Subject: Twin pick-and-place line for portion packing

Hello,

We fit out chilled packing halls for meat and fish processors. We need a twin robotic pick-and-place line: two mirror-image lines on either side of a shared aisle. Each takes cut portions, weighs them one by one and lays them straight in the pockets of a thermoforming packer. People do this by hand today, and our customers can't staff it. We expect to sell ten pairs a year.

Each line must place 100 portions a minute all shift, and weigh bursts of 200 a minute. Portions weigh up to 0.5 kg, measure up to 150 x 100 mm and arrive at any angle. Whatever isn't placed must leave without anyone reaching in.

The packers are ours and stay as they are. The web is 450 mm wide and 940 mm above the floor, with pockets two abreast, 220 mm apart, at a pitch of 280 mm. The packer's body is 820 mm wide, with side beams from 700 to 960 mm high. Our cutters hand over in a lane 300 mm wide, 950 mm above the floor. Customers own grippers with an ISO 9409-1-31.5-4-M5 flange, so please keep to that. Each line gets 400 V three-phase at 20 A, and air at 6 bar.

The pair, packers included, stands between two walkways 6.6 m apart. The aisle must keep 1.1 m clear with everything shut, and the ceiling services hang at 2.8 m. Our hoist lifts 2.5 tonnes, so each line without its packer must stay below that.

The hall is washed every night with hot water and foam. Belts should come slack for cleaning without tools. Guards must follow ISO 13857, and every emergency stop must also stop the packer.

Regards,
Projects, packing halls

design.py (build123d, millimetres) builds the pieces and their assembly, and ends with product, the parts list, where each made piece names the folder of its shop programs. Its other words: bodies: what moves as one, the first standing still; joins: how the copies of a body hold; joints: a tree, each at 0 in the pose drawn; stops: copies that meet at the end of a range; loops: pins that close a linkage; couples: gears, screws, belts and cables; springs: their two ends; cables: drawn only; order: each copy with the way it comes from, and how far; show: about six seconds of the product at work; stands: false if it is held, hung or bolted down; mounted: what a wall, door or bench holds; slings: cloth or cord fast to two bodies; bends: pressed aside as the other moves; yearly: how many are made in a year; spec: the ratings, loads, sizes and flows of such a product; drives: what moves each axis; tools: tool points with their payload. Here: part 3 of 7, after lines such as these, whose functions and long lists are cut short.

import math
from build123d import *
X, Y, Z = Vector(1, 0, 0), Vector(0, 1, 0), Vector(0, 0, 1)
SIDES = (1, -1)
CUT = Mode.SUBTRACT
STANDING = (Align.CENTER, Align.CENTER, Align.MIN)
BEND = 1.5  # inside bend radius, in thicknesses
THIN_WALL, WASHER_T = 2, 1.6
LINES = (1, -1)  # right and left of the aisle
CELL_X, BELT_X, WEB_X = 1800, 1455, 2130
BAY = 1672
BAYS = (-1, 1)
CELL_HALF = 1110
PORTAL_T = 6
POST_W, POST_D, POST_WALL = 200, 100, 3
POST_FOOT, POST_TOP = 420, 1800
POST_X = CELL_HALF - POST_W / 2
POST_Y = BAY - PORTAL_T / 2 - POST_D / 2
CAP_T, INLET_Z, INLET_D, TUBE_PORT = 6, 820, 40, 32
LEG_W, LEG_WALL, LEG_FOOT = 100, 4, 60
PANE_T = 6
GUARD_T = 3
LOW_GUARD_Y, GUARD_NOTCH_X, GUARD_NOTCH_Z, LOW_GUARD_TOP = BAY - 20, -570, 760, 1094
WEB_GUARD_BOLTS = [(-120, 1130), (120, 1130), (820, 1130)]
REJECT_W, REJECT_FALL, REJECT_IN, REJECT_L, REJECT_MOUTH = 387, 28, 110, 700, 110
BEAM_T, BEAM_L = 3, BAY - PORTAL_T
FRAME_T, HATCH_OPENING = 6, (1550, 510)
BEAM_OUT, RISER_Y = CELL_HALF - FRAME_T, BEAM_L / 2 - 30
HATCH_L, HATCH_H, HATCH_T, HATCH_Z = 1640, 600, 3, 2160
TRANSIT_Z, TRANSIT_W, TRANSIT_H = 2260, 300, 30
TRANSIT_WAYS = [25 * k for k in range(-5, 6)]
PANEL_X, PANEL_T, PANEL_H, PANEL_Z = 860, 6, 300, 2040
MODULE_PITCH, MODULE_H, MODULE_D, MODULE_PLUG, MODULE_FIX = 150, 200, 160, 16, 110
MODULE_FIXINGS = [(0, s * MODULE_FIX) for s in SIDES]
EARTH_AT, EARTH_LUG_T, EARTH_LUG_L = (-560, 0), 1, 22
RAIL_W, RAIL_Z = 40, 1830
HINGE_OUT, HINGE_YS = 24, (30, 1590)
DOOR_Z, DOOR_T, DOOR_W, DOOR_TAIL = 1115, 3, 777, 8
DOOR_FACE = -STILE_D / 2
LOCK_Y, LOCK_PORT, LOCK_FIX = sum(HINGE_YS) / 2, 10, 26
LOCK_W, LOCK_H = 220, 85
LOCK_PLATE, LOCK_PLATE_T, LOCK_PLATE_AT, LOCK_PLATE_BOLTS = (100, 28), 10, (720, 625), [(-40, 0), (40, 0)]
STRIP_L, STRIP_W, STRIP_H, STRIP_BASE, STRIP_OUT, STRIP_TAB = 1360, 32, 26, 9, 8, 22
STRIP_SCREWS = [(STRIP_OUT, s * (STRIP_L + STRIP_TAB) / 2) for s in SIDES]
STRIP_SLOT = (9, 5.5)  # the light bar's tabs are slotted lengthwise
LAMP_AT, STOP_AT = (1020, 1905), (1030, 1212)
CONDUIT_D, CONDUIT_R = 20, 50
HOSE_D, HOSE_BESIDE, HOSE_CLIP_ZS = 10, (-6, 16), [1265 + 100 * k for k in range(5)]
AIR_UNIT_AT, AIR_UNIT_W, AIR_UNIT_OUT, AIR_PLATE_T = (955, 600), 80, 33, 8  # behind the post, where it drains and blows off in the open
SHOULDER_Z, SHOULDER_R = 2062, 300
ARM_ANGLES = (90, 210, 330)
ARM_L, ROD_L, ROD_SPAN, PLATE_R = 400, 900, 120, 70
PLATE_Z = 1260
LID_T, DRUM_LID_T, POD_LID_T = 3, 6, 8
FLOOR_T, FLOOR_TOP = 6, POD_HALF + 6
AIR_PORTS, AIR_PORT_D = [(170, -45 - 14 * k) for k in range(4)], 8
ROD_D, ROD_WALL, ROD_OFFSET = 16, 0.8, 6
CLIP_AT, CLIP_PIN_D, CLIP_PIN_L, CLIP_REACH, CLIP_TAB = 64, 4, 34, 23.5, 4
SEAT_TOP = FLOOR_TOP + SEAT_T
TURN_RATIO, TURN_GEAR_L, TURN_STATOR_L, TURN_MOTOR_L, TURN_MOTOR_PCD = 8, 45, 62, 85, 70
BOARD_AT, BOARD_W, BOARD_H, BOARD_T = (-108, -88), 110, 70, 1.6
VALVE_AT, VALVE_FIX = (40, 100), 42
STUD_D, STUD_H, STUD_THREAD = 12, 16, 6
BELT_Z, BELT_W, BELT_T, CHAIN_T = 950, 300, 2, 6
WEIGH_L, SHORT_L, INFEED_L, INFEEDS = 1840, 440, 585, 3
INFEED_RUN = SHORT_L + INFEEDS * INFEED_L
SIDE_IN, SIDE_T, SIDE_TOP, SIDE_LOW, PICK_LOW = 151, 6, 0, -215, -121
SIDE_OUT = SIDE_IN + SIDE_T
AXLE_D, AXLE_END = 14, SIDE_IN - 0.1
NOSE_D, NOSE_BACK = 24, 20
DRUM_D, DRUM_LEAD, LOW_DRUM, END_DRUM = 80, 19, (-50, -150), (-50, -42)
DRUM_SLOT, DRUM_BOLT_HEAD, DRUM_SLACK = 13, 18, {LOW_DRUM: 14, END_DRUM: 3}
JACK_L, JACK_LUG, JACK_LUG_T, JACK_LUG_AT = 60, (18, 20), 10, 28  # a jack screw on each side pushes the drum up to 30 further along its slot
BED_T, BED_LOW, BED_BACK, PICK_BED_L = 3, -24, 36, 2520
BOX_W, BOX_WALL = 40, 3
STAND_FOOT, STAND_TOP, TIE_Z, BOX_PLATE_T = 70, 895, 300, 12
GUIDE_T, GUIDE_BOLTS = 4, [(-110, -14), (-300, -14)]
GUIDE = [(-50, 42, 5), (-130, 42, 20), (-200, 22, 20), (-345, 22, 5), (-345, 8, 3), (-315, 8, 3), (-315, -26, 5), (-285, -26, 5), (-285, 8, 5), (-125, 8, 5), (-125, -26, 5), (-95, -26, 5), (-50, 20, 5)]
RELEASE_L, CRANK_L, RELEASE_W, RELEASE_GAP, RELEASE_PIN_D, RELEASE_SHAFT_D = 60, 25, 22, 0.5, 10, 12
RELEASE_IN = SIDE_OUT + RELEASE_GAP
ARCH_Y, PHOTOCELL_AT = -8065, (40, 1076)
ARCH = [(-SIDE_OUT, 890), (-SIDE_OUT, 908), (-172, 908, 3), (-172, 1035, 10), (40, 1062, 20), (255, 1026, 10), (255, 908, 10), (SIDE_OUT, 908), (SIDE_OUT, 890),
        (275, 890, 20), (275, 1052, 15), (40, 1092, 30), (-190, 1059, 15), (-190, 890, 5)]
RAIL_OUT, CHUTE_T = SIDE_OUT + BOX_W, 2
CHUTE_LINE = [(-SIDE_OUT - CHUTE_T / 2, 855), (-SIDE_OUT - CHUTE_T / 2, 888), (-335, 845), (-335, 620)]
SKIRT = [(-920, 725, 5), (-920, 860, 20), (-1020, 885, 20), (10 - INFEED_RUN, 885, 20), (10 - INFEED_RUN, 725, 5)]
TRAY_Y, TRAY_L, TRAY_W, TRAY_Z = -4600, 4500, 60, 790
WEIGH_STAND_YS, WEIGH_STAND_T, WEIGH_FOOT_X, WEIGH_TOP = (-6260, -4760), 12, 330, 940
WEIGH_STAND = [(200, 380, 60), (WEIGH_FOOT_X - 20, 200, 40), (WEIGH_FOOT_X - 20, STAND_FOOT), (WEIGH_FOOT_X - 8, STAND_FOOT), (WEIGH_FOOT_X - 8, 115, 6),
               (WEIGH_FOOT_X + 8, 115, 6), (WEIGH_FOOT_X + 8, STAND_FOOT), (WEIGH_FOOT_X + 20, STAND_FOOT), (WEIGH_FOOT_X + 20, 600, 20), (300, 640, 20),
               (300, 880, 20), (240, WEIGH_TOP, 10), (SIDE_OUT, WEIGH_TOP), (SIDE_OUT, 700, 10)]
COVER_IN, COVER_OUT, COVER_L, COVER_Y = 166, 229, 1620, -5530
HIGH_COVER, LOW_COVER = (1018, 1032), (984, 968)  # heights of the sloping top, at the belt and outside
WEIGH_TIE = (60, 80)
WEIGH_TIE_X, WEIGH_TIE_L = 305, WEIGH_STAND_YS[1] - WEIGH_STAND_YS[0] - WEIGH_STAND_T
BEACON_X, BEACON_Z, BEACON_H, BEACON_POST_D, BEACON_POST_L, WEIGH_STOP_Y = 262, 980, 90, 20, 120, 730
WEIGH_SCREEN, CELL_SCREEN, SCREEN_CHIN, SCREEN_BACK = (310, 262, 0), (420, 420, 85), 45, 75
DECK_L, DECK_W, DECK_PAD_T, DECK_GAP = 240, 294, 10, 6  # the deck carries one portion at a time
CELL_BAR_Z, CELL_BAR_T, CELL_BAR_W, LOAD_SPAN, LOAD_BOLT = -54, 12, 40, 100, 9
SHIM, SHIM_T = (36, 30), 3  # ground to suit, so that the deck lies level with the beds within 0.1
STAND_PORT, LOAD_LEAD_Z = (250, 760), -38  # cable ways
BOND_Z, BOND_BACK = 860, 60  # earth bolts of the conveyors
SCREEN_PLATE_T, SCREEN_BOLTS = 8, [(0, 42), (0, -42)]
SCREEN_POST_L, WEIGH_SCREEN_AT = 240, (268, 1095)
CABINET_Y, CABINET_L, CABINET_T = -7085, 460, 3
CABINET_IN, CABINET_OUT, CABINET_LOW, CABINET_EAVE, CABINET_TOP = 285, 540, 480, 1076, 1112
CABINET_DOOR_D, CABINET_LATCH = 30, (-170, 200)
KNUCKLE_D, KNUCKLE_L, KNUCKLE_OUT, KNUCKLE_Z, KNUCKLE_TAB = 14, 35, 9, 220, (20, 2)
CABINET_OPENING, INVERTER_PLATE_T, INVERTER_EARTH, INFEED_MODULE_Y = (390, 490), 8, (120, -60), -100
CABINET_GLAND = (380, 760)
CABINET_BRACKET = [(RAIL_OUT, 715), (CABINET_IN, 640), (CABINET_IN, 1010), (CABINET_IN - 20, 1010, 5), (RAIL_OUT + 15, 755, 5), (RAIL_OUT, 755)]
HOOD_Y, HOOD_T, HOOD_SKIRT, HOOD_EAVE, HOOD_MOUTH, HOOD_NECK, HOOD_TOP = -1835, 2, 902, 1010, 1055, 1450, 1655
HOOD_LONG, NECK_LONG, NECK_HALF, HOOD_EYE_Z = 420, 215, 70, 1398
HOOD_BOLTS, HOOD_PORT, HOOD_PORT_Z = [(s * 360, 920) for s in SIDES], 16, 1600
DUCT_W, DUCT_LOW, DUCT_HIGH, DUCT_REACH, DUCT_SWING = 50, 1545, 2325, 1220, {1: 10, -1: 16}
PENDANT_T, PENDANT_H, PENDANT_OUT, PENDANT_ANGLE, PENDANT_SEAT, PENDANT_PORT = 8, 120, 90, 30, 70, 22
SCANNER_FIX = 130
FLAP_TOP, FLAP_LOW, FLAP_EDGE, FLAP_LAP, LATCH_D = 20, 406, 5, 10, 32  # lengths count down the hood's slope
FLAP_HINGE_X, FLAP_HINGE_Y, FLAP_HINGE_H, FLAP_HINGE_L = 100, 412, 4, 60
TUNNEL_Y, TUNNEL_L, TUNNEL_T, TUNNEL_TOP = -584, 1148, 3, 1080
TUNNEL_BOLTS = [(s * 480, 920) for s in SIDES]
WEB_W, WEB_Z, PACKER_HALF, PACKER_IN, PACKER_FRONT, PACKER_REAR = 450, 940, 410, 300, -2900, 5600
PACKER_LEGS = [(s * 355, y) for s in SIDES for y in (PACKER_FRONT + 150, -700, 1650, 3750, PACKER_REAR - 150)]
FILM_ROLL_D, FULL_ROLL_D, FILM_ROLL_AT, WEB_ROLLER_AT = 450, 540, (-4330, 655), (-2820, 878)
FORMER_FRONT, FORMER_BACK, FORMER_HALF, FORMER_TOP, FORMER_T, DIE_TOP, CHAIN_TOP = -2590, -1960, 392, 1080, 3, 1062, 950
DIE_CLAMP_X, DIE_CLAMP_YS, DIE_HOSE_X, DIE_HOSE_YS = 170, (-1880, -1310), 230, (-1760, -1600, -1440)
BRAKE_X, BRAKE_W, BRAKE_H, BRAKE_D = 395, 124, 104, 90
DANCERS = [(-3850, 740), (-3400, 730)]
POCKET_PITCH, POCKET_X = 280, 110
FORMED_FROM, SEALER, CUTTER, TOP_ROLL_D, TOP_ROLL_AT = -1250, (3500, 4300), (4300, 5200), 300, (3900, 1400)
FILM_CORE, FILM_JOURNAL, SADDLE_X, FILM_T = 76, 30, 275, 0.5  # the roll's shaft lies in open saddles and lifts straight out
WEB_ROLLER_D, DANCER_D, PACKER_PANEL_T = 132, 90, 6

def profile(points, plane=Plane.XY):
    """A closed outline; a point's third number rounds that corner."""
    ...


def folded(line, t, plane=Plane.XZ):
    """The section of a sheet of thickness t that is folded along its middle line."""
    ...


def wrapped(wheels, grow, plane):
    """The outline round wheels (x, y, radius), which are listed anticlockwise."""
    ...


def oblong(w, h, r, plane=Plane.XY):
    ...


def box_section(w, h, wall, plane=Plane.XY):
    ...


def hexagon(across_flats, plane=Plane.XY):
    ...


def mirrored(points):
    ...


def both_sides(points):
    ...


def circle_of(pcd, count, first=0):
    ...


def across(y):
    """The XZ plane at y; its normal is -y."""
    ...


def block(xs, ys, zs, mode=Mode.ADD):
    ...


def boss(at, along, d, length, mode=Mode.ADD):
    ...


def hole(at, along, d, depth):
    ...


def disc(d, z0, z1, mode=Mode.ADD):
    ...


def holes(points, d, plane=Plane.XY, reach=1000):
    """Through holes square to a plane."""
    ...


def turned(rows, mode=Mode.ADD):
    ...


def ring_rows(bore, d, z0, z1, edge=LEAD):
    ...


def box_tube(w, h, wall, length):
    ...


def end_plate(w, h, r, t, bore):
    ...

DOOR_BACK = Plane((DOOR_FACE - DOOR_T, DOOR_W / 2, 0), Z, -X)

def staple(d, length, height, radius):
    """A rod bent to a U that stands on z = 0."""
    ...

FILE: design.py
def make_release_pin():
    with BuildPart() as p:
        shank(8, SIDE_T)
        disc(RELEASE_PIN_D, 0, SIDE_T + 2 * RELEASE_GAP)
        extrude(hexagon(17, Plane.XY.offset(SIDE_T + 2 * RELEASE_GAP)), 5)
    return p.part


def make_jack_lug():
    return end_plate(*JACK_LUG, 1, JACK_LUG_T, 6)


LOAD_BOLTS = [(s * LOAD_BOLT, 0) for s in SIDES]
LOAD_CELL_H = -BELT_T - BED_T - DECK_PAD_T - CELL_BAR_Z


def make_load_cell_bar():
    with BuildPart() as p:
        block((-SIDE_IN, SIDE_IN), (-CELL_BAR_W / 2, CELL_BAR_W / 2), (-CELL_BAR_T, 0))
        holes(LOAD_BOLTS, 6.6)
    return p.part


def make_load_cell_shim(t=SHIM_T):
    with BuildPart() as p:
        extrude(oblong(*SHIM, 2), t)
        holes(LOAD_BOLTS, 6.6)
    return p.part


def make_deck_pad():
    with BuildPart() as p:
        extrude(oblong(200, CELL_BAR_W, 5), DECK_PAD_T)
        holes(LOAD_BOLTS, 6)
    return p.part


def make_load_cell():
    with BuildPart() as p:
        block((-18, 18), (-LOAD_SPAN - 15, 15), (0, LOAD_CELL_H))
        block((-18, 18), (20 - LOAD_SPAN, 15), (0, 2), CUT)
        block((-18, 18), (-LOAD_SPAN - 15, -20), (LOAD_CELL_H - 2, LOAD_CELL_H), CUT)
        holes([(-LOAD_SPAN / 2 + s * 10, LOAD_CELL_H / 2) for s in SIDES], 26, Plane.YZ)
        holes(LOAD_BOLTS, 6.6)
        for x, _ in LOAD_BOLTS:
            hole((x, 0, 0), Z, 11, LOAD_CELL_H - CELL_BAR_T)
            hole((x, -LOAD_SPAN, 0), Z, 6, 12)
    return p.part


def make_drum_shaft():
    with BuildPart() as p:
        turned(ring_rows(0, 50, -AXLE_END, AXLE_END, 0.8))
        Cylinder(33, BELT_W - 40)
        for s in SIDES:
            hole((0, 0, s * AXLE_END), Z * -s, 12, 24)
    return p.part


def make_drum_shell():
    with BuildPart() as p:
        Cylinder(DRUM_D / 2, BELT_W)
        Cylinder(25.05, BELT_W, mode=CUT)
        Cylinder(36, BELT_W - 39.8, mode=CUT)
    return p.part


def roller_axle(half):
    with BuildPart() as p:
        turned(ring_rows(0, AXLE_D, -half, half, 0.8))
        Cylinder(9, BELT_W - 20)
        for s in SIDES:
            hole((0, 0, s * half), Z * -s, 8, 18)
    return p.part


def make_tail_axle():
    return roller_axle(AXLE_END)


def make_release_axle():
    return roller_axle(RELEASE_IN)


def make_tail_roller():
    with BuildPart() as p:
        Cylinder(NOSE_D / 2, BELT_W)
        Cylinder(7.05, BELT_W, mode=CUT)
        Cylinder(10, BELT_W - 19.8, mode=CUT)
    return p.part


def make_stand_leg():
    return box_tube(BOX_W, BOX_W, BOX_WALL, STAND_TOP - STAND_FOOT)


def make_infeed_leg():
    return box_tube(BOX_W, BOX_W, BOX_WALL, BELT_Z + SIDE_LOW - BOX_W / 2 - STAND_FOOT)


def make_stand_tie():
    return box_tube(BOX_W, BOX_W, BOX_WALL, 2 * SIDE_OUT)


def make_box_plate():
    return end_plate(BOX_W, BOX_W, 2 * BOX_WALL, BOX_PLATE_T, 12)


def make_leg_cap():
    with BuildPart() as p:
        extrude(oblong(BOX_W, BOX_W, 2 * BOX_WALL), BOX_WALL)
    return p.part


def make_infeed_rail():
    return box_tube(BOX_W, BOX_W, BOX_WALL, INFEED_RUN - 20)


def make_side_guide():
    with BuildPart() as p:
        extrude(profile(GUIDE, Plane.YZ), GUIDE_T / 2, both=True)
        holes(GUIDE_BOLTS, 6.6, Plane.YZ)
    return p.part


def make_sensor_arch():
    with BuildPart() as p:
        extrude(profile(ARCH, Plane.XZ), SIDE_T / 2, both=True)
        holes([PHOTOCELL_AT], 8, Plane.XZ)
    return p.part


def make_drip_chute():
    with BuildPart() as p:
        extrude(folded(CHUTE_LINE, CHUTE_T), INFEED_RUN)
    return p.part


def make_infeed_skirt():
    with BuildPart() as p:
        extrude(profile(SKIRT, Plane.YZ), GUARD_T)
        with BuildSketch(Plane.YZ):  # ways for the key to the drum bolts
            with Locations(*[(LOW_DRUM[0] + 8 - SHORT_L - k * INFEED_L, BELT_Z + LOW_DRUM[1]) for k in range(1, INFEEDS)]):
                SlotOverall(66, DRUM_BOLT_HEAD + 2)
        extrude(amount=GUARD_T, mode=CUT)
    return p.part


def make_weigher_stand():
    with BuildPart() as p:
        extrude(profile(both_sides(WEIGH_STAND), Plane.XZ), WEIGH_STAND_T / 2, both=True)
        holes([STAND_PORT], 50, Plane.XZ)
        holes(both_sides([(SIDE_OUT + JACK_LUG[0] / 2, BELT_Z + LOW_DRUM[1])]), 28, Plane.XZ)  # room for the jack screws
        holes([(STAND_PORT[0], BOND_Z)], 6, Plane.XZ)
    return p.part


def side_cover(tops):
    with BuildPart() as p:
        extrude(folded([(COVER_IN, WEIGH_TOP), *zip((COVER_IN, COVER_OUT), tops), (COVER_OUT, WEIGH_TOP)], BOX_WALL), COVER_L / 2, both=True)
    return p.part


def cover_end(tops):
    e, r = BOX_WALL / 2, (BEND + 1) * BOX_WALL
    with BuildPart() as p:
        extrude(profile([(COVER_IN - e, WEIGH_TOP), (COVER_IN - e, tops[0] + e, r), (COVER_OUT + e, tops[1] + e, r), (COVER_OUT + e, WEIGH_TOP)], Plane.XZ), e, both=True)
    return p.part


def make_weigher_beam():
    return side_cover(LOW_COVER)


def make_weigher_beam_end():
    return cover_end(LOW_COVER)


def make_weigher_tie():
    return box_tube(*WEIGH_TIE, BOX_WALL, WEIGH_TIE_L)


COVER_RISE = Vector(COVER_OUT - COVER_IN, 0, HIGH_COVER[1] - HIGH_COVER[0])
STOP_SEAT = Plane(((COVER_IN + COVER_OUT) / 2, WEIGH_STOP_Y, sum(HIGH_COVER) / 2), COVER_RISE, COVER_RISE.cross(Y)).offset(BOX_WALL / 2)


def make_switch_beam():
    cover = side_cover(HIGH_COVER)
    with BuildPart() as p:
        add(cover)
        holes([(0, 0)], 16, STOP_SEAT, 2 * BOX_WALL)
    return p.part


def make_switch_beam_end():
    return cover_end(HIGH_COVER)


def make_beacon_post():
    with BuildPart() as p:
        disc(BEACON_POST_D, -BEACON_POST_L, 0)
        holes([(0, 0)], BEACON_POST_D - 2 * BOX_WALL)
        hole((0, 0, 0), -Z, 15, 11)
        hole((0, 0, 0), -Z, 16, 8)  # M16 x 1
    return p.part


def make_screen_post():
    return box_tube(BOX_W, BOX_W, BOX_WALL, SCREEN_POST_L)


def make_screen_plate():
    with BuildPart() as p:
        extrude(oblong(60, 110, 10), SCREEN_PLATE_T)
        holes([(0, 0)], 16)
        holes(SCREEN_BOLTS, 9)
    return p.part


def make_cabinet_bracket():
    with BuildPart() as p:
        extrude(profile(CABINET_BRACKET, Plane.XZ), SIDE_T / 2, both=True)
    return p.part


def make_cabinet_shell():
    e = CABINET_T / 2
    front, back = CABINET_OUT - FRAME_T, CABINET_IN + e
    line = [(front - 0.2, CABINET_TOP - e - 1), (back, CABINET_EAVE - e), (back, CABINET_LOW + e), (front, CABINET_LOW + e)]
    with BuildPart() as p:
        extrude(folded(line, CABINET_T), CABINET_L / 2, both=True)
    return p.part


def make_cabinet_frame():
    with BuildPart() as p:
        Box(CABINET_L, CABINET_TOP - CABINET_LOW, FRAME_T, align=(Align.CENTER, Align.CENTER, Align.MAX))
        extrude(oblong(*CABINET_OPENING, 10), -FRAME_T, mode=CUT)
    return p.part


def make_cabinet_seal():
    w, h, strip, tall = CABINET_L - 8, CABINET_TOP - CABINET_LOW - 30, 20, CABINET_DOOR_D - THIN_WALL  # as fitted, 30% under its free height
    with BuildPart() as p:
        extrude(oblong(w, h, strip + 2), tall)
        extrude(oblong(w - 2 * strip, h - 2 * strip, 2), tall, mode=CUT)
    return p.part


def make_inverter_plate():
    with BuildPart() as p:
        extrude(oblong(300, 280, 10), -INVERTER_PLATE_T)
        holes([(y, s * MODULE_FIX) for y in (0, INFEED_MODULE_Y) for s in SIDES], 5)
        holes([INVERTER_EARTH], 6)
    return p.part


def make_cabinet_end():
    r = (BEND + 1) * CABINET_T
    with BuildPart() as p:
        extrude(profile([(CABINET_OUT, CABINET_TOP, r), (CABINET_IN, CABINET_EAVE, r), (CABINET_IN, CABINET_LOW, r), (CABINET_OUT, CABINET_LOW, r)], Plane.XZ), CABINET_T / 2, both=True)
        holes([CABINET_GLAND], 32, Plane.XZ)
    return p.part


def make_cabinet_door():
    t = THIN_WALL
    wide, high, face, corner = CABINET_L / 2 + CABINET_T / 2, (CABINET_TOP - CABINET_LOW) / 2 - 10, CABINET_DOOR_D - t / 2, (BEND + 1) * t
    with BuildPart() as p:
        extrude(folded(both_sides([(wide, 0), (wide, face)]), t), high - corner, both=True)
        extrude(folded(both_sides([(high, 0), (high, face)]), t, Plane.YZ), wide - corner, both=True)
        holes([CABINET_LATCH], LATCH_D)
    return p.part


def make_tunnel_guard():
    x = SIDE_OUT + TUNNEL_T / 2
    with BuildPart() as p:
        extrude(folded(both_sides([(x, HOOD_SKIRT), (x, TUNNEL_TOP - TUNNEL_T / 2)]), TUNNEL_T), TUNNEL_L / 2, both=True)
        with BuildSketch(Plane.XY.offset(TUNNEL_TOP)):
            with GridLocations(56, 140, 5, 8):
                SlotOverall(95, 28, rotation=90)
        extrude(amount=-TUNNEL_T, mode=CUT)
        with BuildSketch(Plane((0, 0, TUNNEL_TOP - 65), Y, X)):
            with GridLocations(140, 48, 8, 2):
                SlotOverall(95, 28)
        extrude(amount=2 * SIDE_OUT, both=True, mode=CUT)
        holes(TUNNEL_BOLTS, 6.6, Plane.YZ)
    return p.part


def make_hood_side():
    low, neck = SIDE_OUT + HOOD_T / 2, NECK_HALF + HOOD_T / 2
    rise = Vector(neck - low, 0, HOOD_NECK - HOOD_EAVE)
    flank = Plane((low, 0, HOOD_EAVE), Y, Y.cross(rise))
    edge = [(HOOD_LONG, -HOOD_LONG), (HOOD_LONG, 4), (NECK_LONG, rise.length - 4), (NECK_LONG, 2 * rise.length)]
    with BuildPart() as p:
        extrude(folded([(low, HOOD_SKIRT), (low, HOOD_EAVE), (neck, HOOD_NECK), (neck, HOOD_TOP)], HOOD_T), HOOD_LONG + 1, both=True)
        extrude(profile(both_sides(edge), flank), SIDE_OUT, both=True, mode=Mode.INTERSECT)
        holes(HOOD_BOLTS, 7, Plane.YZ)
    return p.part


HOOD_SHARE = (HOOD_NECK - HOOD_MOUTH) / (HOOD_NECK - HOOD_EAVE)
HOOD_FALL = Vector(0, HOOD_SHARE * (HOOD_LONG - NECK_LONG - 4), HOOD_MOUTH - HOOD_NECK)
HOOD_SLOPE = Plane((0, NECK_LONG - HOOD_T / 2, HOOD_NECK), X, X.cross(HOOD_FALL))
HOOD_WIDE = NECK_HALF + HOOD_SHARE * (SIDE_OUT - NECK_HALF)
LATCH_Y = (HOOD_EYE_Z - HOOD_NECK) / HOOD_FALL.normalized().Z


def hood_face():
    neck, fall = HOOD_SLOPE.origin.Y, HOOD_FALL.length
    edge = [(NECK_HALF, -fall), (NECK_HALF, 1.5), (HOOD_WIDE - 0.15, fall), (HOOD_WIDE - 0.15, fall + 5)]
    extrude(folded([(neck + HOOD_FALL.Y, HOOD_MOUTH), (neck, HOOD_NECK), (neck, HOOD_TOP)], HOOD_T, Plane.YZ), SIDE_OUT, both=True)
    extrude(profile(both_sides(edge), HOOD_SLOPE), SIDE_OUT, both=True, mode=Mode.INTERSECT)


def flap_outline(inset):
    flare = (HOOD_WIDE - NECK_HALF) / HOOD_FALL.length
    return both_sides([(NECK_HALF + flare * y - FLAP_EDGE - inset, y, 4) for y in (FLAP_TOP + inset, FLAP_LOW - inset)])


def make_hood_front():
    with BuildPart() as p:
        hood_face()
        extrude(profile(flap_outline(FLAP_LAP), HOOD_SLOPE), HOOD_T, both=True, mode=CUT)
    return p.part


def make_hood_flap():
    with BuildPart() as p:
        extrude(profile(flap_outline(0)), -HOOD_T)
        holes([(0, LATCH_Y)], LATCH_D)
    return p.part


def make_hood_back():
    with BuildPart() as p:
        hood_face()
        holes([(0, HOOD_PORT_Z)], HOOD_PORT, Plane.XZ)
    return p.part


def make_hood_cap():
    with BuildPart() as p:
        extrude(oblong(2 * (NECK_HALF + HOOD_T), 2 * NECK_LONG, 1), LID_T)
        holes([(0, s * SCANNER_FIX) for s in SIDES], 6.6)
    return p.part


def make_hood_latch():
    r = LATCH_D / 2
    with BuildPart() as p:
        turned([(5.05, 6), (r + 3, 6, 3), (r + 3, 0), (r, 0), (r, -HOOD_T), (r + 0.6, -HOOD_T), (r - 0.5, -HOOD_T - 8), (r - 1.5, -HOOD_T - 8), (r - 1.5, 3), (5.05, 3)])
    return p.part


def make_latch_cam():
    grip, tip = -2 * HOOD_T, FLAP_TOP - LATCH_Y
    with BuildPart() as p:
        disc(10, -13, 6)
        disc(16, -13, 3)
        extrude(profile([(0, -13), (0, -11), (-19, -11), (-24, grip), (tip, grip), (tip, grip - 2), (-25, grip - 2), (-20, -13)], Plane.YZ), 6, both=True)
        block((-0.8, 0.8), (-5, 5), (4, 6), CUT)  # slot for the key
    return p.part


def make_hood_hinge():
    half, low = FLAP_HINGE_L / 2, -FLAP_HINGE_H
    with BuildPart() as p:
        block((-half, half), (5, 21), (low - HOOD_T, low))
        boss((-half, 0, 0), X, 4, FLAP_HINGE_L)
        for x in (-half, half / 2):
            boss((x, 0, 0), X, 9, half / 2)
            block((x, x + half / 2), (0, 8), (low, low + HOOD_T))
    return p.part


def make_hinge_leaf():
    half, knuckle, low = FLAP_HINGE_L / 2, FLAP_HINGE_L / 4 - 0.1, -FLAP_HINGE_H
    with BuildPart() as p:
        block((-half, half), (-21, -5), (low, low + HOOD_T))
        block((-knuckle, knuckle), (-5, 0), (low, low + HOOD_T))
        boss((-knuckle, 0, 0), X, 9, 2 * knuckle)
        holes([(0, 0)], 4.1, Plane.YZ)
    return p.part


DUCT_L = math.hypot(DUCT_REACH, DUCT_HIGH - DUCT_LOW)
DUCT_PLANE = Plane((0, 0, 0), X, (0, DUCT_REACH, DUCT_HIGH - DUCT_LOW))


def duct_cuts(s):
    """The normals of a duct's upright ends: at the screen's bracket, and flat on the mullion."""
    return [DUCT_PLANE.to_local_coords(Y.rotate(Axis.Z, angle)) for angle in (0, s * DUCT_SWING[s])]


def cable_duct(s):
    low, high = duct_cuts(s)
    with BuildPart() as p:
        extrude(box_section(DUCT_W, DUCT_W, BOX_WALL, Plane.XY.offset(-DUCT_W)), DUCT_L + 2 * DUCT_W)
        split(bisect_by=Plane((0, 0, 0), z_dir=low))
        split(bisect_by=Plane((0, 0, DUCT_L), z_dir=-high))
    return p.part


def make_right_cable_duct():
    return cable_duct(1)


def make_left_cable_duct():
    return cable_duct(-1)


PENDANT_CORNER, PENDANT_LEG = Vector(-PENDANT_OUT, -PENDANT_T / 2), (-Y).rotate(Axis.Z, PENDANT_ANGLE)
PENDANT_FACE = Plane(PENDANT_CORNER + PENDANT_LEG * PENDANT_SEAT, -PENDANT_LEG, Z.cross(PENDANT_LEG))


def make_screen_bracket():
    tip = PENDANT_CORNER + PENDANT_LEG * (PENDANT_SEAT + 30)
    with BuildPart() as p:  # closes the duct's end
        extrude(folded([(DUCT_W / 2 + 10, PENDANT_CORNER.Y), (PENDANT_CORNER.X, PENDANT_CORNER.Y), (tip.X, tip.Y)], PENDANT_T, Plane.XY), PENDANT_H / 2, both=True)
        holes([(0, 0)], PENDANT_PORT, Plane.XZ, 2 * PENDANT_T)
        holes(SCREEN_BOLTS, 9, PENDANT_FACE, PENDANT_T)
    return p.part


# ---------------------------------------------------------------- bought fittings: z points away from the face that they sit on


def levelling_foot(d, m, height):
    with BuildPart() as p:
        turned([(0, 0), (d / 2, 0), (d / 2, 6), (m, 17), (m / 2, 17), (m / 2, height), (0, height)])
        extrude(hexagon(1.5 * m, Plane.XY.offset(17)), 7)
        holes([(0, 3 * d / 8)], m / 2 + 3)  # for a floor anchor
    return p.part


def make_cell_foot():
    return levelling_foot(150, 20, 110)


def make_stand_foot():
    return levelling_foot(90, 12, 100)


def nipple(m, length):
    """A hollow threaded stem for the leads."""
    disc(m, -length, 0)
    disc(m - 6, -length, 0, CUT)


def threaded_cap(d, height, m, stem_l):
    with BuildPart() as p:
        turned([(0, 0), (d / 2, 0), (d / 2, height, 2), (0, height)])
        nipple(m, stem_l)
    return p.part


def make_lamp_base():
    with BuildPart() as p:
        turned(ring_rows(0, 26, 0, 48, 3))
        with Locations(Plane((8, 0, 32), z_dir=X)):
            Cone(10, 23, 62, align=STANDING)
        nipple(16, PORTAL_T - 1)
    return p.part


def make_lamp_dome():
    with BuildPart() as p:
        turned([(0, 0), (23, 0), (23, 42, 20), (0, 42)])
    return p.part

def make_stop_box():
    with BuildPart() as p:
        extrude(oblong(56, 80, 14), 72)
        fillet(p.edges().group_by(Axis.Z)[-1], 8)
        boss((0, -40, 36), -Y, 18, 16)
        nipple(16, PORTAL_T - 1)
    return p.part


def make_stop_knob():
    with BuildPart() as p:
        turned([(0, 0), (13, 0), (13, 18), (20, 22), (20, 38, 6), (0, 38)])
    return p.part


def make_pressure_display():
    with BuildPart() as p:
        extrude(oblong(64, 72, 5), 36)
        extrude(oblong(44, 36, 2, Plane.XY.offset(36)), -1, mode=CUT)
        nipple(16, PORTAL_T - 1)
    return p.part


def make_work_light():
    with BuildPart() as p:
        turned([(0, 0), (30, 0), (36, 60), (36, 95, 20), (0, 95)])
        nipple(12, 16)
    return p.part


def make_door_lock():
    wall, magnet, step = 1 - RAIL_W / 2, HINGE_OUT + DOOR_FACE - DOOR_T - LOCK_PLATE_T - RAIL_W / 2, LOCK_H - LOCK_PLATE[1] - 7
    with BuildPart() as p:
        extrude(profile([(wall, 0), (14, 0), (14, step), (magnet, step), (magnet, LOCK_H), (magnet - 24, LOCK_H), (magnet - 24, 14), (wall, 14)], Plane.XZ), LOCK_W / 2, both=True)
        holes([(0, s * LOCK_FIX) for s in SIDES], 5, reach=13)
        nipple(12, 8)
    return p.part


def make_lock_plate():
    with BuildPart() as p:
        extrude(oblong(*LOCK_PLATE, 4), LOCK_PLATE_T)
        holes(LOCK_PLATE_BOLTS, 5)
    return p.part


def make_light_strip_base():
    half, sides = STRIP_L / 2, (STRIP_OUT - STRIP_W / 2, STRIP_OUT + STRIP_W / 2)
    with BuildPart() as p:
        block(sides, (-half, half), (0, STRIP_BASE))
        block(sides, (-half - STRIP_TAB, half + STRIP_TAB), (0, 3))
        holes([(0, s * LOCK_FIX) for s in SIDES], 11, reach=6)  # pockets over the heads of the lock's screws
        with BuildSketch():
            with Locations(*STRIP_SCREWS):
                SlotOverall(*STRIP_SLOT, rotation=90)
        extrude(amount=STRIP_BASE, mode=CUT)
        nipple(12, 4)
    return p.part


def make_light_strip():
    with BuildPart() as p:
        extrude(profile(both_sides([(STRIP_W / 2, STRIP_BASE), (STRIP_W / 2, STRIP_H, 10)]), Plane((STRIP_OUT, 0, 0), X, -Y)), STRIP_L / 2, both=True)
    return p.part


def make_hose_clip():
    with BuildPart() as p:
        with BuildSketch(Plane.XZ):
            add(wrapped([(0, 0, CONDUIT_D / 2 + 1.5), (*HOSE_BESIDE, HOSE_D / 2 + 1.5)], 0, Plane.XY))
            Circle(CONDUIT_D / 2, mode=CUT)
            with Locations(HOSE_BESIDE):
                Circle(HOSE_D / 2 + 0.1, mode=CUT)
            with Locations((0, -CONDUIT_D / 2 - 3.5)):
                Rectangle(2 * CONDUIT_D, CONDUIT_D, mode=CUT)
        extrude(amount=5, both=True)
    return p.part


def entry_plate(ways):
    with BuildPart() as p:
        extrude(oblong(TRANSIT_W + 24, TRANSIT_H + 24, 6), 10)
        block((-TRANSIT_W / 2, TRANSIT_W / 2), (-TRANSIT_H / 2, TRANSIT_H / 2), (-BEAM_T, 0))
        extrude(profile(both_sides([(TRANSIT_H / 2 + 0.7, -BEAM_T), (TRANSIT_H / 2 - 1, -BEAM_T - 4)]), Plane.YZ), TRANSIT_W / 2, both=True)
        if ways:
            holes([(x, 0) for x in ways], 11)  # the membranes that close round the cables are left out
    return p.part


def make_cable_transit():
    return entry_plate(TRANSIT_WAYS)


def make_blanking_plate():
    return entry_plate([])


def grommet(hole_d, wall, bore):
    r, lip = hole_d / 2, hole_d / 2 + 0.8
    with BuildPart() as p:
        turned([(bore / 2, 2), (r + 2, 2, 1), (r + 2, 0), (r, 0), (r, -wall), (lip, -wall), (r - 0.5, -wall - 2.5), (bore / 2, -wall - 2.5)])
    return p.part


def make_inlet_grommet():
    return grommet(INLET_D, POST_WALL, INLET_D - 6)  # the membrane that grips the cables is left out


def make_lock_grommet():
    return grommet(LOCK_PORT, FRAME_T + BOX_WALL, 6)


def make_blind_grommet():
    return grommet(TUBE_PORT, BEAM_T, 0)


def make_screen_grommet():
    return grommet(PENDANT_PORT, PENDANT_T, 13)


def make_hood_grommet():
    return grommet(HOOD_PORT, HOOD_T, 6)


def make_air_grommet():
    return grommet(AIR_PORT_D, FLOOR_T, 4)


def make_conduit_plug():
    with BuildPart() as p:
        turned(ring_rows(0, CONDUIT_D - 2 * THIN_WALL - 1, -10, 1, 1))
        for z in (-8, -5):  # ribs
            disc(CONDUIT_D - 2 * THIN_WALL + 0.6, z, z + 1.5)
        turned([(0, 0), (CONDUIT_D / 2 - 0.2, 0), (CONDUIT_D / 2 - 0.2, 3, 2), (0, 3)])
    return p.part


def make_earth_lug():
    with BuildPart() as p:
        extrude(wrapped([(0, 0, 6), (0, 4 - EARTH_LUG_L, 3)], 0, Plane.XY), EARTH_LUG_T)
        boss((0, -EARTH_LUG_L, 3.5), Y, 6, 10)
        holes([(0, 0)], 6.4)
    return p.part


def make_cabinet_gland():
    with BuildPart() as p:
        extrude(hexagon(41), 8)
        turned(ring_rows(0, 38, 7, 28, 4))
        disc(32, -10, 0)
        disc(24, -10, 28, CUT)
    return p.part


def make_gland_nut():
    with BuildPart() as p:
        extrude(hexagon(41), 6)
        holes([(0, 0)], 32)
    return p.part


def make_cabinet_cam():
    grip = -CABINET_DOOR_D - FRAME_T
    with BuildPart() as p:
        disc(10, grip, 6)
        disc(16, grip - 3, 3)
        block((-40, 0), (-7, 7), (grip - 3, grip))
        block((-5, 5), (-0.8, 0.8), (4, 6), CUT)  # slot for the key
    return p.part


def make_cabinet_hinge():
    with BuildPart() as p:
        disc(KNUCKLE_D, -KNUCKLE_L, 0)
        block((-KNUCKLE_TAB[0], -2), (-KNUCKLE_OUT, -KNUCKLE_TAB[1]), (-KNUCKLE_L, -1))
        disc(7, 0, KNUCKLE_L + 1)
        disc(11, KNUCKLE_L + 0.2, KNUCKLE_L + 2)
    return p.part


def make_cabinet_hinge_leaf():
    with BuildPart() as p:
        disc(KNUCKLE_D, 0, KNUCKLE_L)
        block((2, KNUCKLE_TAB[0]), (-KNUCKLE_OUT - (CABINET_T - THIN_WALL) / 2, -KNUCKLE_TAB[1]), (1, KNUCKLE_L))
        holes([(0, 0)], 7.1)
    return p.part


def module(width):
    """A cabinet unit with a fixing tab above and below, and its plugs in front."""
    with BuildPart() as p:
        extrude(oblong(width - 10, 2 * MODULE_FIX + 16, 4), 3)
        block((-width / 2, width / 2), (-MODULE_H / 2, MODULE_H / 2), (0, MODULE_D))
        block((-16, 16), (-75, 75), (MODULE_D, MODULE_D + MODULE_PLUG))
        holes(MODULE_FIXINGS, 5.5, reach=3)
    return p.part


def make_servo_drive():
    return module(70)


def make_safety_controller():
    return module(45)


def make_power_supply():
    return module(82)


def make_main_contactor():
    return module(90)


def make_motion_controller():
    return module(120)


def make_input_module():
    return module(100)


def make_breaker_block():
    return module(140)


def make_fuse_block():
    return module(60)


def make_infeed_module():
    return module(50)


def make_air_unit():
    half, out = AIR_UNIT_W / 2, AIR_UNIT_OUT
    with BuildPart() as p:
        extrude(oblong(AIR_UNIT_W - 10, 2 * MODULE_FIX + 16, 4), 3)
        block((-half, half), (-30, 30), (0, 2 * out - 3))
        boss((0, -30, out), -Y, 44, 60)  # bowl
        boss((0, -90, out), -Y, 10, 10)  # drain
        boss((20, 30, out), Y, 32, 40)  # regulator
        block((-35, -5), (30, 65), (out - 15, out + 15))  # dump valve
        boss((0, 0, out), Z, 40, out + 10)  # gauge
        holes(MODULE_FIXINGS, 5.5, reach=3)
    return p.part


def make_belt_inverter():
    return module(110)


def make_scanner():
    with BuildPart() as p:
        extrude(oblong(80, 2 * SCANNER_FIX + 40, 10), -110)
        for y, d in ((-100, 24), (90, 46)):  # line laser and camera
            boss((0, y, -110), -Z, d, 24)
        holes([(0, s * SCANNER_FIX) for s in SIDES], 6, reach=12)
    return p.part


def screen_face(height, chin):
    return Plane((-SCREEN_CHIN / 2, 0, (height + chin) / 2), -Y, Vector(chin - height, 0, SCREEN_CHIN))


def screen_case(width, height, chin, seat):
    front = [(-SCREEN_CHIN, chin, 4)] * (chin > 0) + [(-SCREEN_CHIN, 0, 4)]
    with BuildPart() as p:
        extrude(profile(front + [(SCREEN_BACK, 0, 4), (SCREEN_BACK, height - 22, 4), (0, height, 4)], Plane.XZ), width / 2, both=True)
        extrude(oblong(width - 60, height - chin - 70, 6, screen_face(height, chin)), -3, mode=CUT)
        holes(SCREEN_BOLTS, 8, seat, 15)
        nipple(12, 14)
    return p.part


def screen_glass(width, height, chin):
    with BuildPart() as p:
        extrude(oblong(width - 60, height - chin - 70, 6, screen_face(height, chin)), -3)
    return p.part


SCREEN_SEAT = Plane((SCREEN_BACK, 0, CELL_SCREEN[1] / 2), Y, X)


def make_weigher_screen():
    return screen_case(*WEIGH_SCREEN, Plane.XY)


def make_weigher_glass():
    return screen_glass(*WEIGH_SCREEN)


def make_cell_screen():
    return screen_case(*CELL_SCREEN, SCREEN_SEAT)


def make_cell_glass():
    return screen_glass(*CELL_SCREEN)


def make_beacon_base():
    with BuildPart() as p:
        turned([(0, 0), (13, 0), (13, BEACON_H - 50), (23, BEACON_H - 10), (23, BEACON_H), (0, BEACON_H)])
        nipple(16, PORTAL_T - 1)
    return p.part


def make_photocell():
    with BuildPart() as p:
        extrude(oblong(20, 28, 3), 30)
        disc(8, -SIDE_T - 2, 0)
    return p.part


def make_cable_tray():
    wire, half, mesh = 4, TRAY_W / 2, 150
    with BuildPart() as p:
        extrude(profile([(half, 0), (half, TRAY_W), (half - wire, TRAY_W), (half - wire, wire), (wire - half, wire), (wire - half, TRAY_W), (-half, TRAY_W), (-half, 0)], across(TRAY_L)), TRAY_L)
        with Locations((0, TRAY_L / 2, half + 1)), GridLocations(1, mesh, 1, TRAY_L // mesh):
            Box(2 * TRAY_W, mesh - 2 * wire, TRAY_W - 3 * wire, mode=CUT)
    return p.part


# ---------------------------------------------------------------- the bought packer: its outside only


def make_packer_frame():
    with BuildPart() as p:
        for s in SIDES:
            beam = [(PACKER_IN, 700), (PACKER_HALF, 700), (PACKER_HALF, 945, 10), (PACKER_IN, 960, 6)]
            extrude(profile(beam if s > 0 else mirrored(beam), across(PACKER_REAR)), PACKER_REAR - PACKER_FRONT)
            block((s * WEB_W / 2, s * PACKER_IN), (PACKER_FRONT + 320, PACKER_REAR), (900, 950))  # chain covers
        for x, y in PACKER_LEGS:
            block((x - 35, x + 35), (y - 35, y + 35), (LEG_FOOT, 700))
        block((-PACKER_IN, PACKER_IN), (PACKER_FRONT + 170, FORMED_FROM), (330, 895))  # forming die and its lift
        block((-PACKER_IN, PACKER_IN), (SEALER[0] + 200, CUTTER[1]), (330, 895))  # sealing die and cutters
        block((-PACKER_IN, PACKER_IN), (PACKER_REAR - 200, PACKER_REAR - 100), (700, 800))
        boss((-PACKER_IN, PACKER_FRONT + 20, 775), X, 24, 2 * PACKER_IN)
    return p.part


def make_packer_foot():
    with BuildPart() as p:
        disc(100, 0, 14)
        disc(24, 0, LEG_FOOT)
    return p.part


def make_forming_hood():
    top, low = FORMER_TOP - FORMER_T / 2, CHAIN_TOP + 30
    line = [(FORMER_BACK, top), (FORMER_FRONT, top), (FORMER_FRONT + 45, top - 48), (FORMER_FRONT, low)]
    handle = staple(14, 150, 42, 16)
    with BuildPart() as p:
        extrude(folded(line, FORMER_T, Plane.YZ), FORMER_HALF, both=True)
        for s in SIDES:
            cheek = [line[0], (*line[1], 6), *line[2:], (FORMER_FRONT, CHAIN_TOP), (FORMER_BACK, CHAIN_TOP)]
            extrude(profile(cheek, Plane.YZ.offset(s * FORMER_HALF)), s * FORMER_T)
            for x in (170, 215):  # hinge knuckles
                block((s * x, s * (x + 20)), (FORMER_FRONT - 18, FORMER_FRONT + 25), (CHAIN_TOP, low + 14))
        boss((-310, FORMER_FRONT - 4, low - 5), X, 20, 620)
        with Locations(Plane((0, FORMER_FRONT + 250, top), Y, Z)):
            add(handle)
    return p.part


def make_forming_die():
    with BuildPart() as p:
        extrude(profile(both_sides([(PACKER_IN - 5, CHAIN_TOP), (PACKER_IN - 5, 1000), (340, 1000), (340, DIE_TOP - 12), (328, DIE_TOP)]), across(FORMED_FROM)), FORMED_FROM - FORMER_BACK)
        for x, y in both_sides([(DIE_CLAMP_X, y) for y in DIE_CLAMP_YS]):  # clamp screws
            boss((x, y, DIE_TOP), Z, 18, 18)
            boss((x, y, DIE_TOP + 18), Z, 44, 14)
    return p.part


def make_die_pipe():
    with BuildPart() as p:
        with BuildLine(Plane.XZ) as path:
            FilletPolyline((0, 0), (0, 45), (135, 12), (135, -90), radius=18)
        with BuildSketch():
            Circle(8)
        sweep(path=path.line)
        extrude(hexagon(27), 16)
    return p.part


def make_sealing_hood():
    y, z = TOP_ROLL_AT
    with BuildPart() as p:
        for (start, end), top in ((SEALER, 1200), (CUTTER, 1120)):
            extrude(profile(both_sides([(PACKER_IN - 5, 950), (PACKER_IN - 5, top, 20)]), across(end)), end - start)
        for s in SIDES:
            block((s * 245, s * 265), (y - 60, y + 60), (1200, z + 60))
        boss((-245, y, z), X, FILM_CORE, 490)
    return p.part


def make_film_web():
    count = int((PACKER_REAR - FORMED_FROM) / POCKET_PITCH)
    with BuildPart() as p:
        block((-WEB_W / 2, WEB_W / 2), (FORMED_FROM, PACKER_REAR), (WEB_Z - 42, WEB_Z))
        with BuildSketch(Plane((0, (PACKER_REAR + FORMED_FROM) / 2, WEB_Z))):
            with GridLocations(2 * POCKET_X, POCKET_PITCH, 2, count):
                Rectangle(2 * POCKET_X - 25, POCKET_PITCH - 25)
        extrude(amount=-40, mode=CUT)
        block((-WEB_W / 2, WEB_W / 2), (TOP_ROLL_AT[0], PACKER_REAR), (WEB_Z - 42, WEB_Z))  # lidded packs
    return p.part


def flat_film(roll_d):
    low = FILM_ROLL_AT[1]
    wheels = [(FORMED_FROM, WEB_Z - 10, 10 - FILM_T), (*WEB_ROLLER_AT, WEB_ROLLER_D / 2), *[(*q, -DANCER_D / 2 - FILM_T) for q in DANCERS[::-1]], (*FILM_ROLL_AT, roll_d / 2), (FORMED_FROM, 10, 10)]
    with BuildPart() as p:
        extrude(wrapped(wheels, FILM_T, Plane.YZ), WEB_W / 2, both=True)
        extrude(wrapped(wheels, 0, Plane.YZ), WEB_W / 2, both=True, mode=CUT)
        block((-WEB_W, WEB_W), (FILM_ROLL_AT[0], FORMED_FROM), (low, WEB_Z + 10), Mode.INTERSECT)
    return p.part


def make_flat_film():
    return flat_film(FILM_ROLL_D)


def make_left_flat_film():
    return flat_film(FULL_ROLL_D)


def roll(d, bore, length):
    with BuildPart() as p:
        turned(ring_rows(bore, d, -length / 2, length / 2, 2))
    return p.part


def make_film_roll():
    return roll(FILM_ROLL_D, FILM_CORE, WEB_W)


def make_full_film_roll():
    return roll(FULL_ROLL_D, FILM_CORE, WEB_W)


def make_top_film_roll():
    return roll(TOP_ROLL_D, FILM_CORE, WEB_W)


def make_film_shaft():
    core, journal, side = FILM_CORE / 2, FILM_JOURNAL / 2, WEB_W / 2
    half = [(core, side), (core + 17, side), (core + 17, side + 8), (journal + 10, SADDLE_X - 12), (journal, SADDLE_X - 12), (journal, SADDLE_X + 20), (0, SADDLE_X + 20)]
    with BuildPart() as p:
        turned(half + [(r, -z) for r, z in reversed(half)])
    return p.part


def make_web_roller():
    return roll(WEB_ROLLER_D, 124, WEB_W)


def make_roller_core():
    return roll(124, 0, 2 * PACKER_IN)


def make_dancer_roller():
    return roll(DANCER_D, 30, 2 * PACKER_IN)


def unwinder(s):
    y, z = FILM_ROLL_AT
    with BuildPart() as p:
        extrude(profile([(PACKER_FRONT, 700), (PACKER_FRONT, 800), (y + 200, 850, 40), (y - 90, z + 60, 30), (y - 90, z - 130, 30), (y + 500, z - 130, 40)], Plane.YZ.offset(s * (PACKER_IN + 10))), 10, both=True)
        under = z - FULL_ROLL_D / 2 - 20
        extrude(profile(both_sides([(SADDLE_X - 10, under), (SADDLE_X - 10, z), (SADDLE_X + 10, z), (SADDLE_X + 10, under - 40)]), across(y)), 40, both=True)  # cradle
        block((s * SADDLE_X, s * PACKER_IN), (y - 40, y + 40), (z - 130, z - 30))
        hole((-PACKER_IN, y, z), X, FILM_JOURNAL, 2 * PACKER_IN)
        for at in DANCERS:
            boss((s * PACKER_IN, *at), X * -s, 30, 2 * PACKER_IN)
        cover = [(y + 160, 590, 6), (y + 160, 822, 6), (y + 420, 850, 6), (y + 600, 835, 6), (y + 600, 590, 6)]  # of the unwind drive, with a roof that sheds water
        extrude(profile(cover, Plane.YZ.offset(s * (PACKER_IN + 20))), s * 135)
        boss((s * 385, y + 160, 790), -Y, 50, 12)  # tension knob
        hole((s * 385, y + 148, 790), Y, 26, 10)
        boss((s * (PACKER_IN + 20), y, z), X * s, 30, BRAKE_X - BRAKE_W / 2 - PACKER_IN - 20)
        boss((s * (PACKER_IN + 20), y, z - BRAKE_H - 6), X * s, 20, BRAKE_X - BRAKE_W / 2 - PACKER_IN - 20)
    return p.part


def make_unwind_brake():
    face = across(-BRAKE_D / 2)
    with BuildPart() as p:
        extrude(oblong(BRAKE_W, BRAKE_H, 8, face), -BRAKE_D)
        with BuildSketch(face):  # a ribbed cover, screwed at its corners
            with PolarLocations(33, 4):
                SlotOverall(36, 15, rotation=90)
            with GridLocations(BRAKE_W - 24, BRAKE_H - 24, 2, 2):
                Circle(7)
        extrude(amount=-8, mode=CUT)
        boss((0, -BRAKE_D / 2, 0), -Y, 30, 6)
    return p.part


def make_tracking_actuator():
    with BuildPart() as p:  # shifts the roll sideways; z along its rod
        extrude(oblong(86, 86, 6), 75)
        disc(44, 75, 160)
        for z, length in ((75, 20), (155, 50)):
            extrude(oblong(64, 64, 6, Plane.XY.offset(z)), length)
        for x, y in circle_of(70, 4, 45):
            boss((x, y, 75), Z, 8, 90)
    return p.part


def make_right_unwinder():
    return unwinder(1)


def make_left_unwinder():
    return unwinder(-1)


def make_packer_panel():
    with BuildPart() as p:
        extrude(oblong(70, 196, 8, Plane((0, 56, 0))), -PACKER_PANEL_T)
    return p.part


def make_packer_stop_plate():
    with BuildPart() as p:
        extrude(oblong(70, 70, 8), 20)
    return p.part


def make_packer_button():
    with BuildPart() as p:
        turned([(0, 0), (14, 0), (14, 12, 4), (0, 12)])
    return p.part


# ---------------------------------------------------------------- standard parts


def shank(m, length):
    turned([(0, 0), (m / 2, 0), (m / 2, 0.5 - length), (m / 2 - 0.5, -length), (0, -length)])


def cap_screw(m, length):
    head, key = {3: (5.5, 2.5), 4: (7, 3), 5: (8.5, 4), 6: (10, 5), 12: (DRUM_BOLT_HEAD, 10)}[m]
    with BuildPart() as p:
        shank(m, length)
        disc(head, 0, m)
        extrude(hexagon(key, Plane.XY.offset(m)), -0.55 * m, mode=CUT)
    return p.part


def hex_bolt(m, length):
    flats, head = {5: (8, 3.5), 6: (10, 4), 8: (13, 5.3), 12: (18, 7.5), 16: (24, 10)}[m]
    with BuildPart() as p:
        shank(m, length)
        extrude(hexagon(flats), head)
    return p.part


def dowel(d, length):
    with BuildPart() as p:
        turned(ring_rows(0, d, 0, length, d / 10))
    return p.part


def washer(m):
    with BuildPart() as p:
        disc(2 * m, 0, WASHER_T)
        holes([(0, 0)], m + 0.4)
    return p.part


def sealing_head(m):
    disc(2.3 * m, 0, 1.5)
    extrude(hexagon({5: 8, 6: 10}[m]), m)


def sealed_bolt(m, length):
    with BuildPart() as p:
        shank(m, length)
        sealing_head(m)
    return p.part


def knurled_pin(d, length, knurl):
    with BuildPart() as p:
        turned(ring_rows(0, d, 0, length, d / 10))
        disc(d + 0.08, *knurl)
    return p.part


def make_window_nut():
    with BuildPart() as p:
        disc(18, 0, 1.5)
        extrude(hexagon(13), 11)
        holes([(0, 0)], 8)
    return p.part


def thin_nut(m):
    with BuildPart() as p:
        extrude(hexagon(1.5 * m), m / 2)
        holes([(0, 0)], m)
    return p.part


def make_light_nut():
    with BuildPart() as p:
        extrude(hexagon(17), 12)
        holes([(0, 0)], 12)
    return p.part


def make_bush_screw():
    with BuildPart() as p:
        shank(3, 6)
        turned([(0, 0), (2.85, 0), (2.85, 0.3), (2.4, 1), (1.3, 1.65), (0, 1.65)])
        extrude(hexagon(2, Plane.XY.offset(1.65)), -1, mode=CUT)
    return p.part



def frame(origin, z_dir, x_dir=None):
    return Plane(origin=origin, x_dir=x_dir, z_dir=z_dir).location


def spot(place, point=(0, 0, 0)):
    return (place * Pos(*point)).position


def way(place, direction):
    return spot(place, direction) - place.position


def within(units, *places):
    return [unit * place for unit in units for place in places]


def on(points, z=0, turn=Rot(0, 0, 0)):
    return [Pos(x, y, z) * turn for x, y in points]


def shoulder_angle(plate, azimuth):
    """How far an arm hangs below level when the moving plate is at that point of the head."""
    q = plate.rotate(Axis.Z, -azimuth)
    out = q.X + PLATE_R - SHOULDER_R
    reach = math.hypot(out, q.Z)
    return math.degrees(math.atan2(-q.Z, out) - math.acos((ARM_L**2 + reach**2 + q.Y**2 - ROD_L**2) / (2 * ARM_L * reach)))


def rod_frame(upper, lower):
    along, outward = (lower.position - upper.position).normalized(), way(upper, Z)
    return frame(upper.position, outward - along * outward.dot(along), along)


def cylinder_frames(base, eye):
    along = Vector(eye) - Vector(base)
    return frame(base, along, Y.cross(along)), frame(eye, along, Y.cross(along))


HERE, FLIP, ABOUT = Pos(0, 0, 0), Rot(180, 0, 0), Rot(0, 0, 180)

cells = [Pos(s * CELL_X, BAY + PORTAL_T / 2, 0) for s in LINES]
handed = [cell * (HERE if s > 0 else ABOUT) for s, cell in zip(LINES, cells)]  # +x points away from the aisle
flanks = within(cells, HERE, ABOUT)
ends = within(flanks, Pos(0, -BAY, 0))
end_faces = within(ends, frame((0, -PORTAL_T / 2, 0), -Y, X))
fronts = end_faces[::2]
posts = within(cells, *[Pos(s * POST_X, k * POST_Y, 0) for k in (-1, 0, 1) for s in SIDES])
beams = within(flanks, *[Pos(0, b * BAY / 2, 0) for b in BAYS])
hatches = within(beams, frame((CELL_HALF, 0, HATCH_Z), X, Y))
doors = within(flanks, *[Pos(CELL_HALF + HINGE_OUT, b * y, DOOR_Z) * (HERE if b * s > 0 else FLIP) for b in BAYS for s, y in zip(SIDES, HINGE_YS)])
leaves = [door * (HERE if way(door, Z).Z > 0 else Pos(2 * DOOR_FACE - DOOR_T, 0, 0) * Rot(0, 180, 0)) for door in doors]  # turned over for the other hand
door_backs = within(doors, DOOR_BACK.location)
lock_seats = [door * frame((DOOR_FACE - DOOR_T, LOCK_PLATE_AT[0], LOCK_PLATE_AT[1] * way(door, Z).Z), -X, Y) for door in doors]
door_lamps = within(flanks, *on([(CELL_HALF + RAIL_W / 2, b * LOCK_Y) for b in BAYS], RAIL_Z + RAIL_W / 2))
chutes = [cell * Pos(s * (GUARD_NOTCH_X + REJECT_W / 2), LOW_GUARD_Y + PORTAL_T / 2, GUARD_NOTCH_Z) for s, cell in zip(LINES, cells)]
air_units = within(cells, frame((AIR_UNIT_AT[0], POST_D / 2 - POST_Y + AIR_PLATE_T, AIR_UNIT_AT[1]), Y, -X))
lock_fixings = within(flanks, *on([(CELL_HALF + RAIL_W / 2, b * LOCK_Y + s * LOCK_FIX) for b in BAYS for s in SIDES], RAIL_Z + RAIL_W / 2))
risers = [beam * Pos(POST_X, SIDES[k % 2] * -RISER_Y, POST_TOP + BEAM_T) for k, beam in enumerate(beams) if k % 4 in (0, 3)]
guard_fixings = within(handed, *[frame((x, s * (BAY + PORTAL_T / 2 + PANE_T), z), Y * s, X) for s in SIDES for x, z in WEB_GUARD_BOLTS])
lamps = within(fronts, *[Pos(s * LAMP_AT[0], LAMP_AT[1], 0) * turn for s, turn in zip(SIDES, (HERE, ABOUT))])

head_lines = [s for s in LINES for _ in BAYS]
bays = within(cells, *[Pos(0, b * BAY / 2, 0) for b in BAYS])
drive_beams = [bay * (ABOUT if s > 0 else HERE) for s, bay in zip(head_lines, bays)]
panels = within(drive_beams, frame((PANEL_X, 0, PANEL_Z), X, Y))
heads = within(bays, Pos(0, 0, SHOULDER_Z))
waiting = [Vector(s * (BELT_X - CELL_X), 0, PLATE_Z - SHOULDER_Z) for s in head_lines]  # each gripper waits over its pick belt
plates = [head * Pos(p) for head, p in zip(heads, waiting)]
shoulders = within(heads, *[Rot(0, 0, a) * frame((SHOULDER_R, 0, 0), Y, X) for a in ARM_ANGLES])
arm_angles = [shoulder_angle(p, a) for p in waiting for a in ARM_ANGLES]
arms = [shoulder * Rot(0, 0, a) for shoulder, a in zip(shoulders, arm_angles)]
elbow_balls = within(arms, *[frame((ARM_L, 0, s * ROD_SPAN / 2), Z * s, X) for s in SIDES])
plate_balls = within(plates, *[Rot(0, 0, a) * frame((PLATE_R, s * ROD_SPAN / 2, 0), Y * s, X) for a in ARM_ANGLES for s in SIDES])
rods = [rod_frame(upper, lower) for upper, lower in zip(elbow_balls, plate_balls)]
sockets = within(rods, HERE, Pos(ROD_L, 0, 0) * ABOUT)
clip_pins = within(rods, *[frame((x, 0, ROD_OFFSET), Y, X) for x in (CLIP_AT, ROD_L - CLIP_AT)])
pulls = [pin.position - clip_pins[k ^ 2].position for k, pin in enumerate(clip_pins)]  # from the like pin of the pair's other rod
clips = [frame(pin.position, pull, pull.cross(way(pin, Z)) * SIDES[k % 2]) for k, (pin, pull) in enumerate(zip(clip_pins, pulls))]
sprung = [k for k in range(len(clips)) if k % 4 < 2]

seats = within(heads, Pos(0, 0, SEAT_TOP))
turn_motors = within(seats, Pos(0, 0, TURN_GEAR_L))
boards = within(heads, Pos(*BOARD_AT, FLOOR_TOP + STUD_H))
valves = within(heads, Pos(*VALVE_AT, FLOOR_TOP + STUD_H))
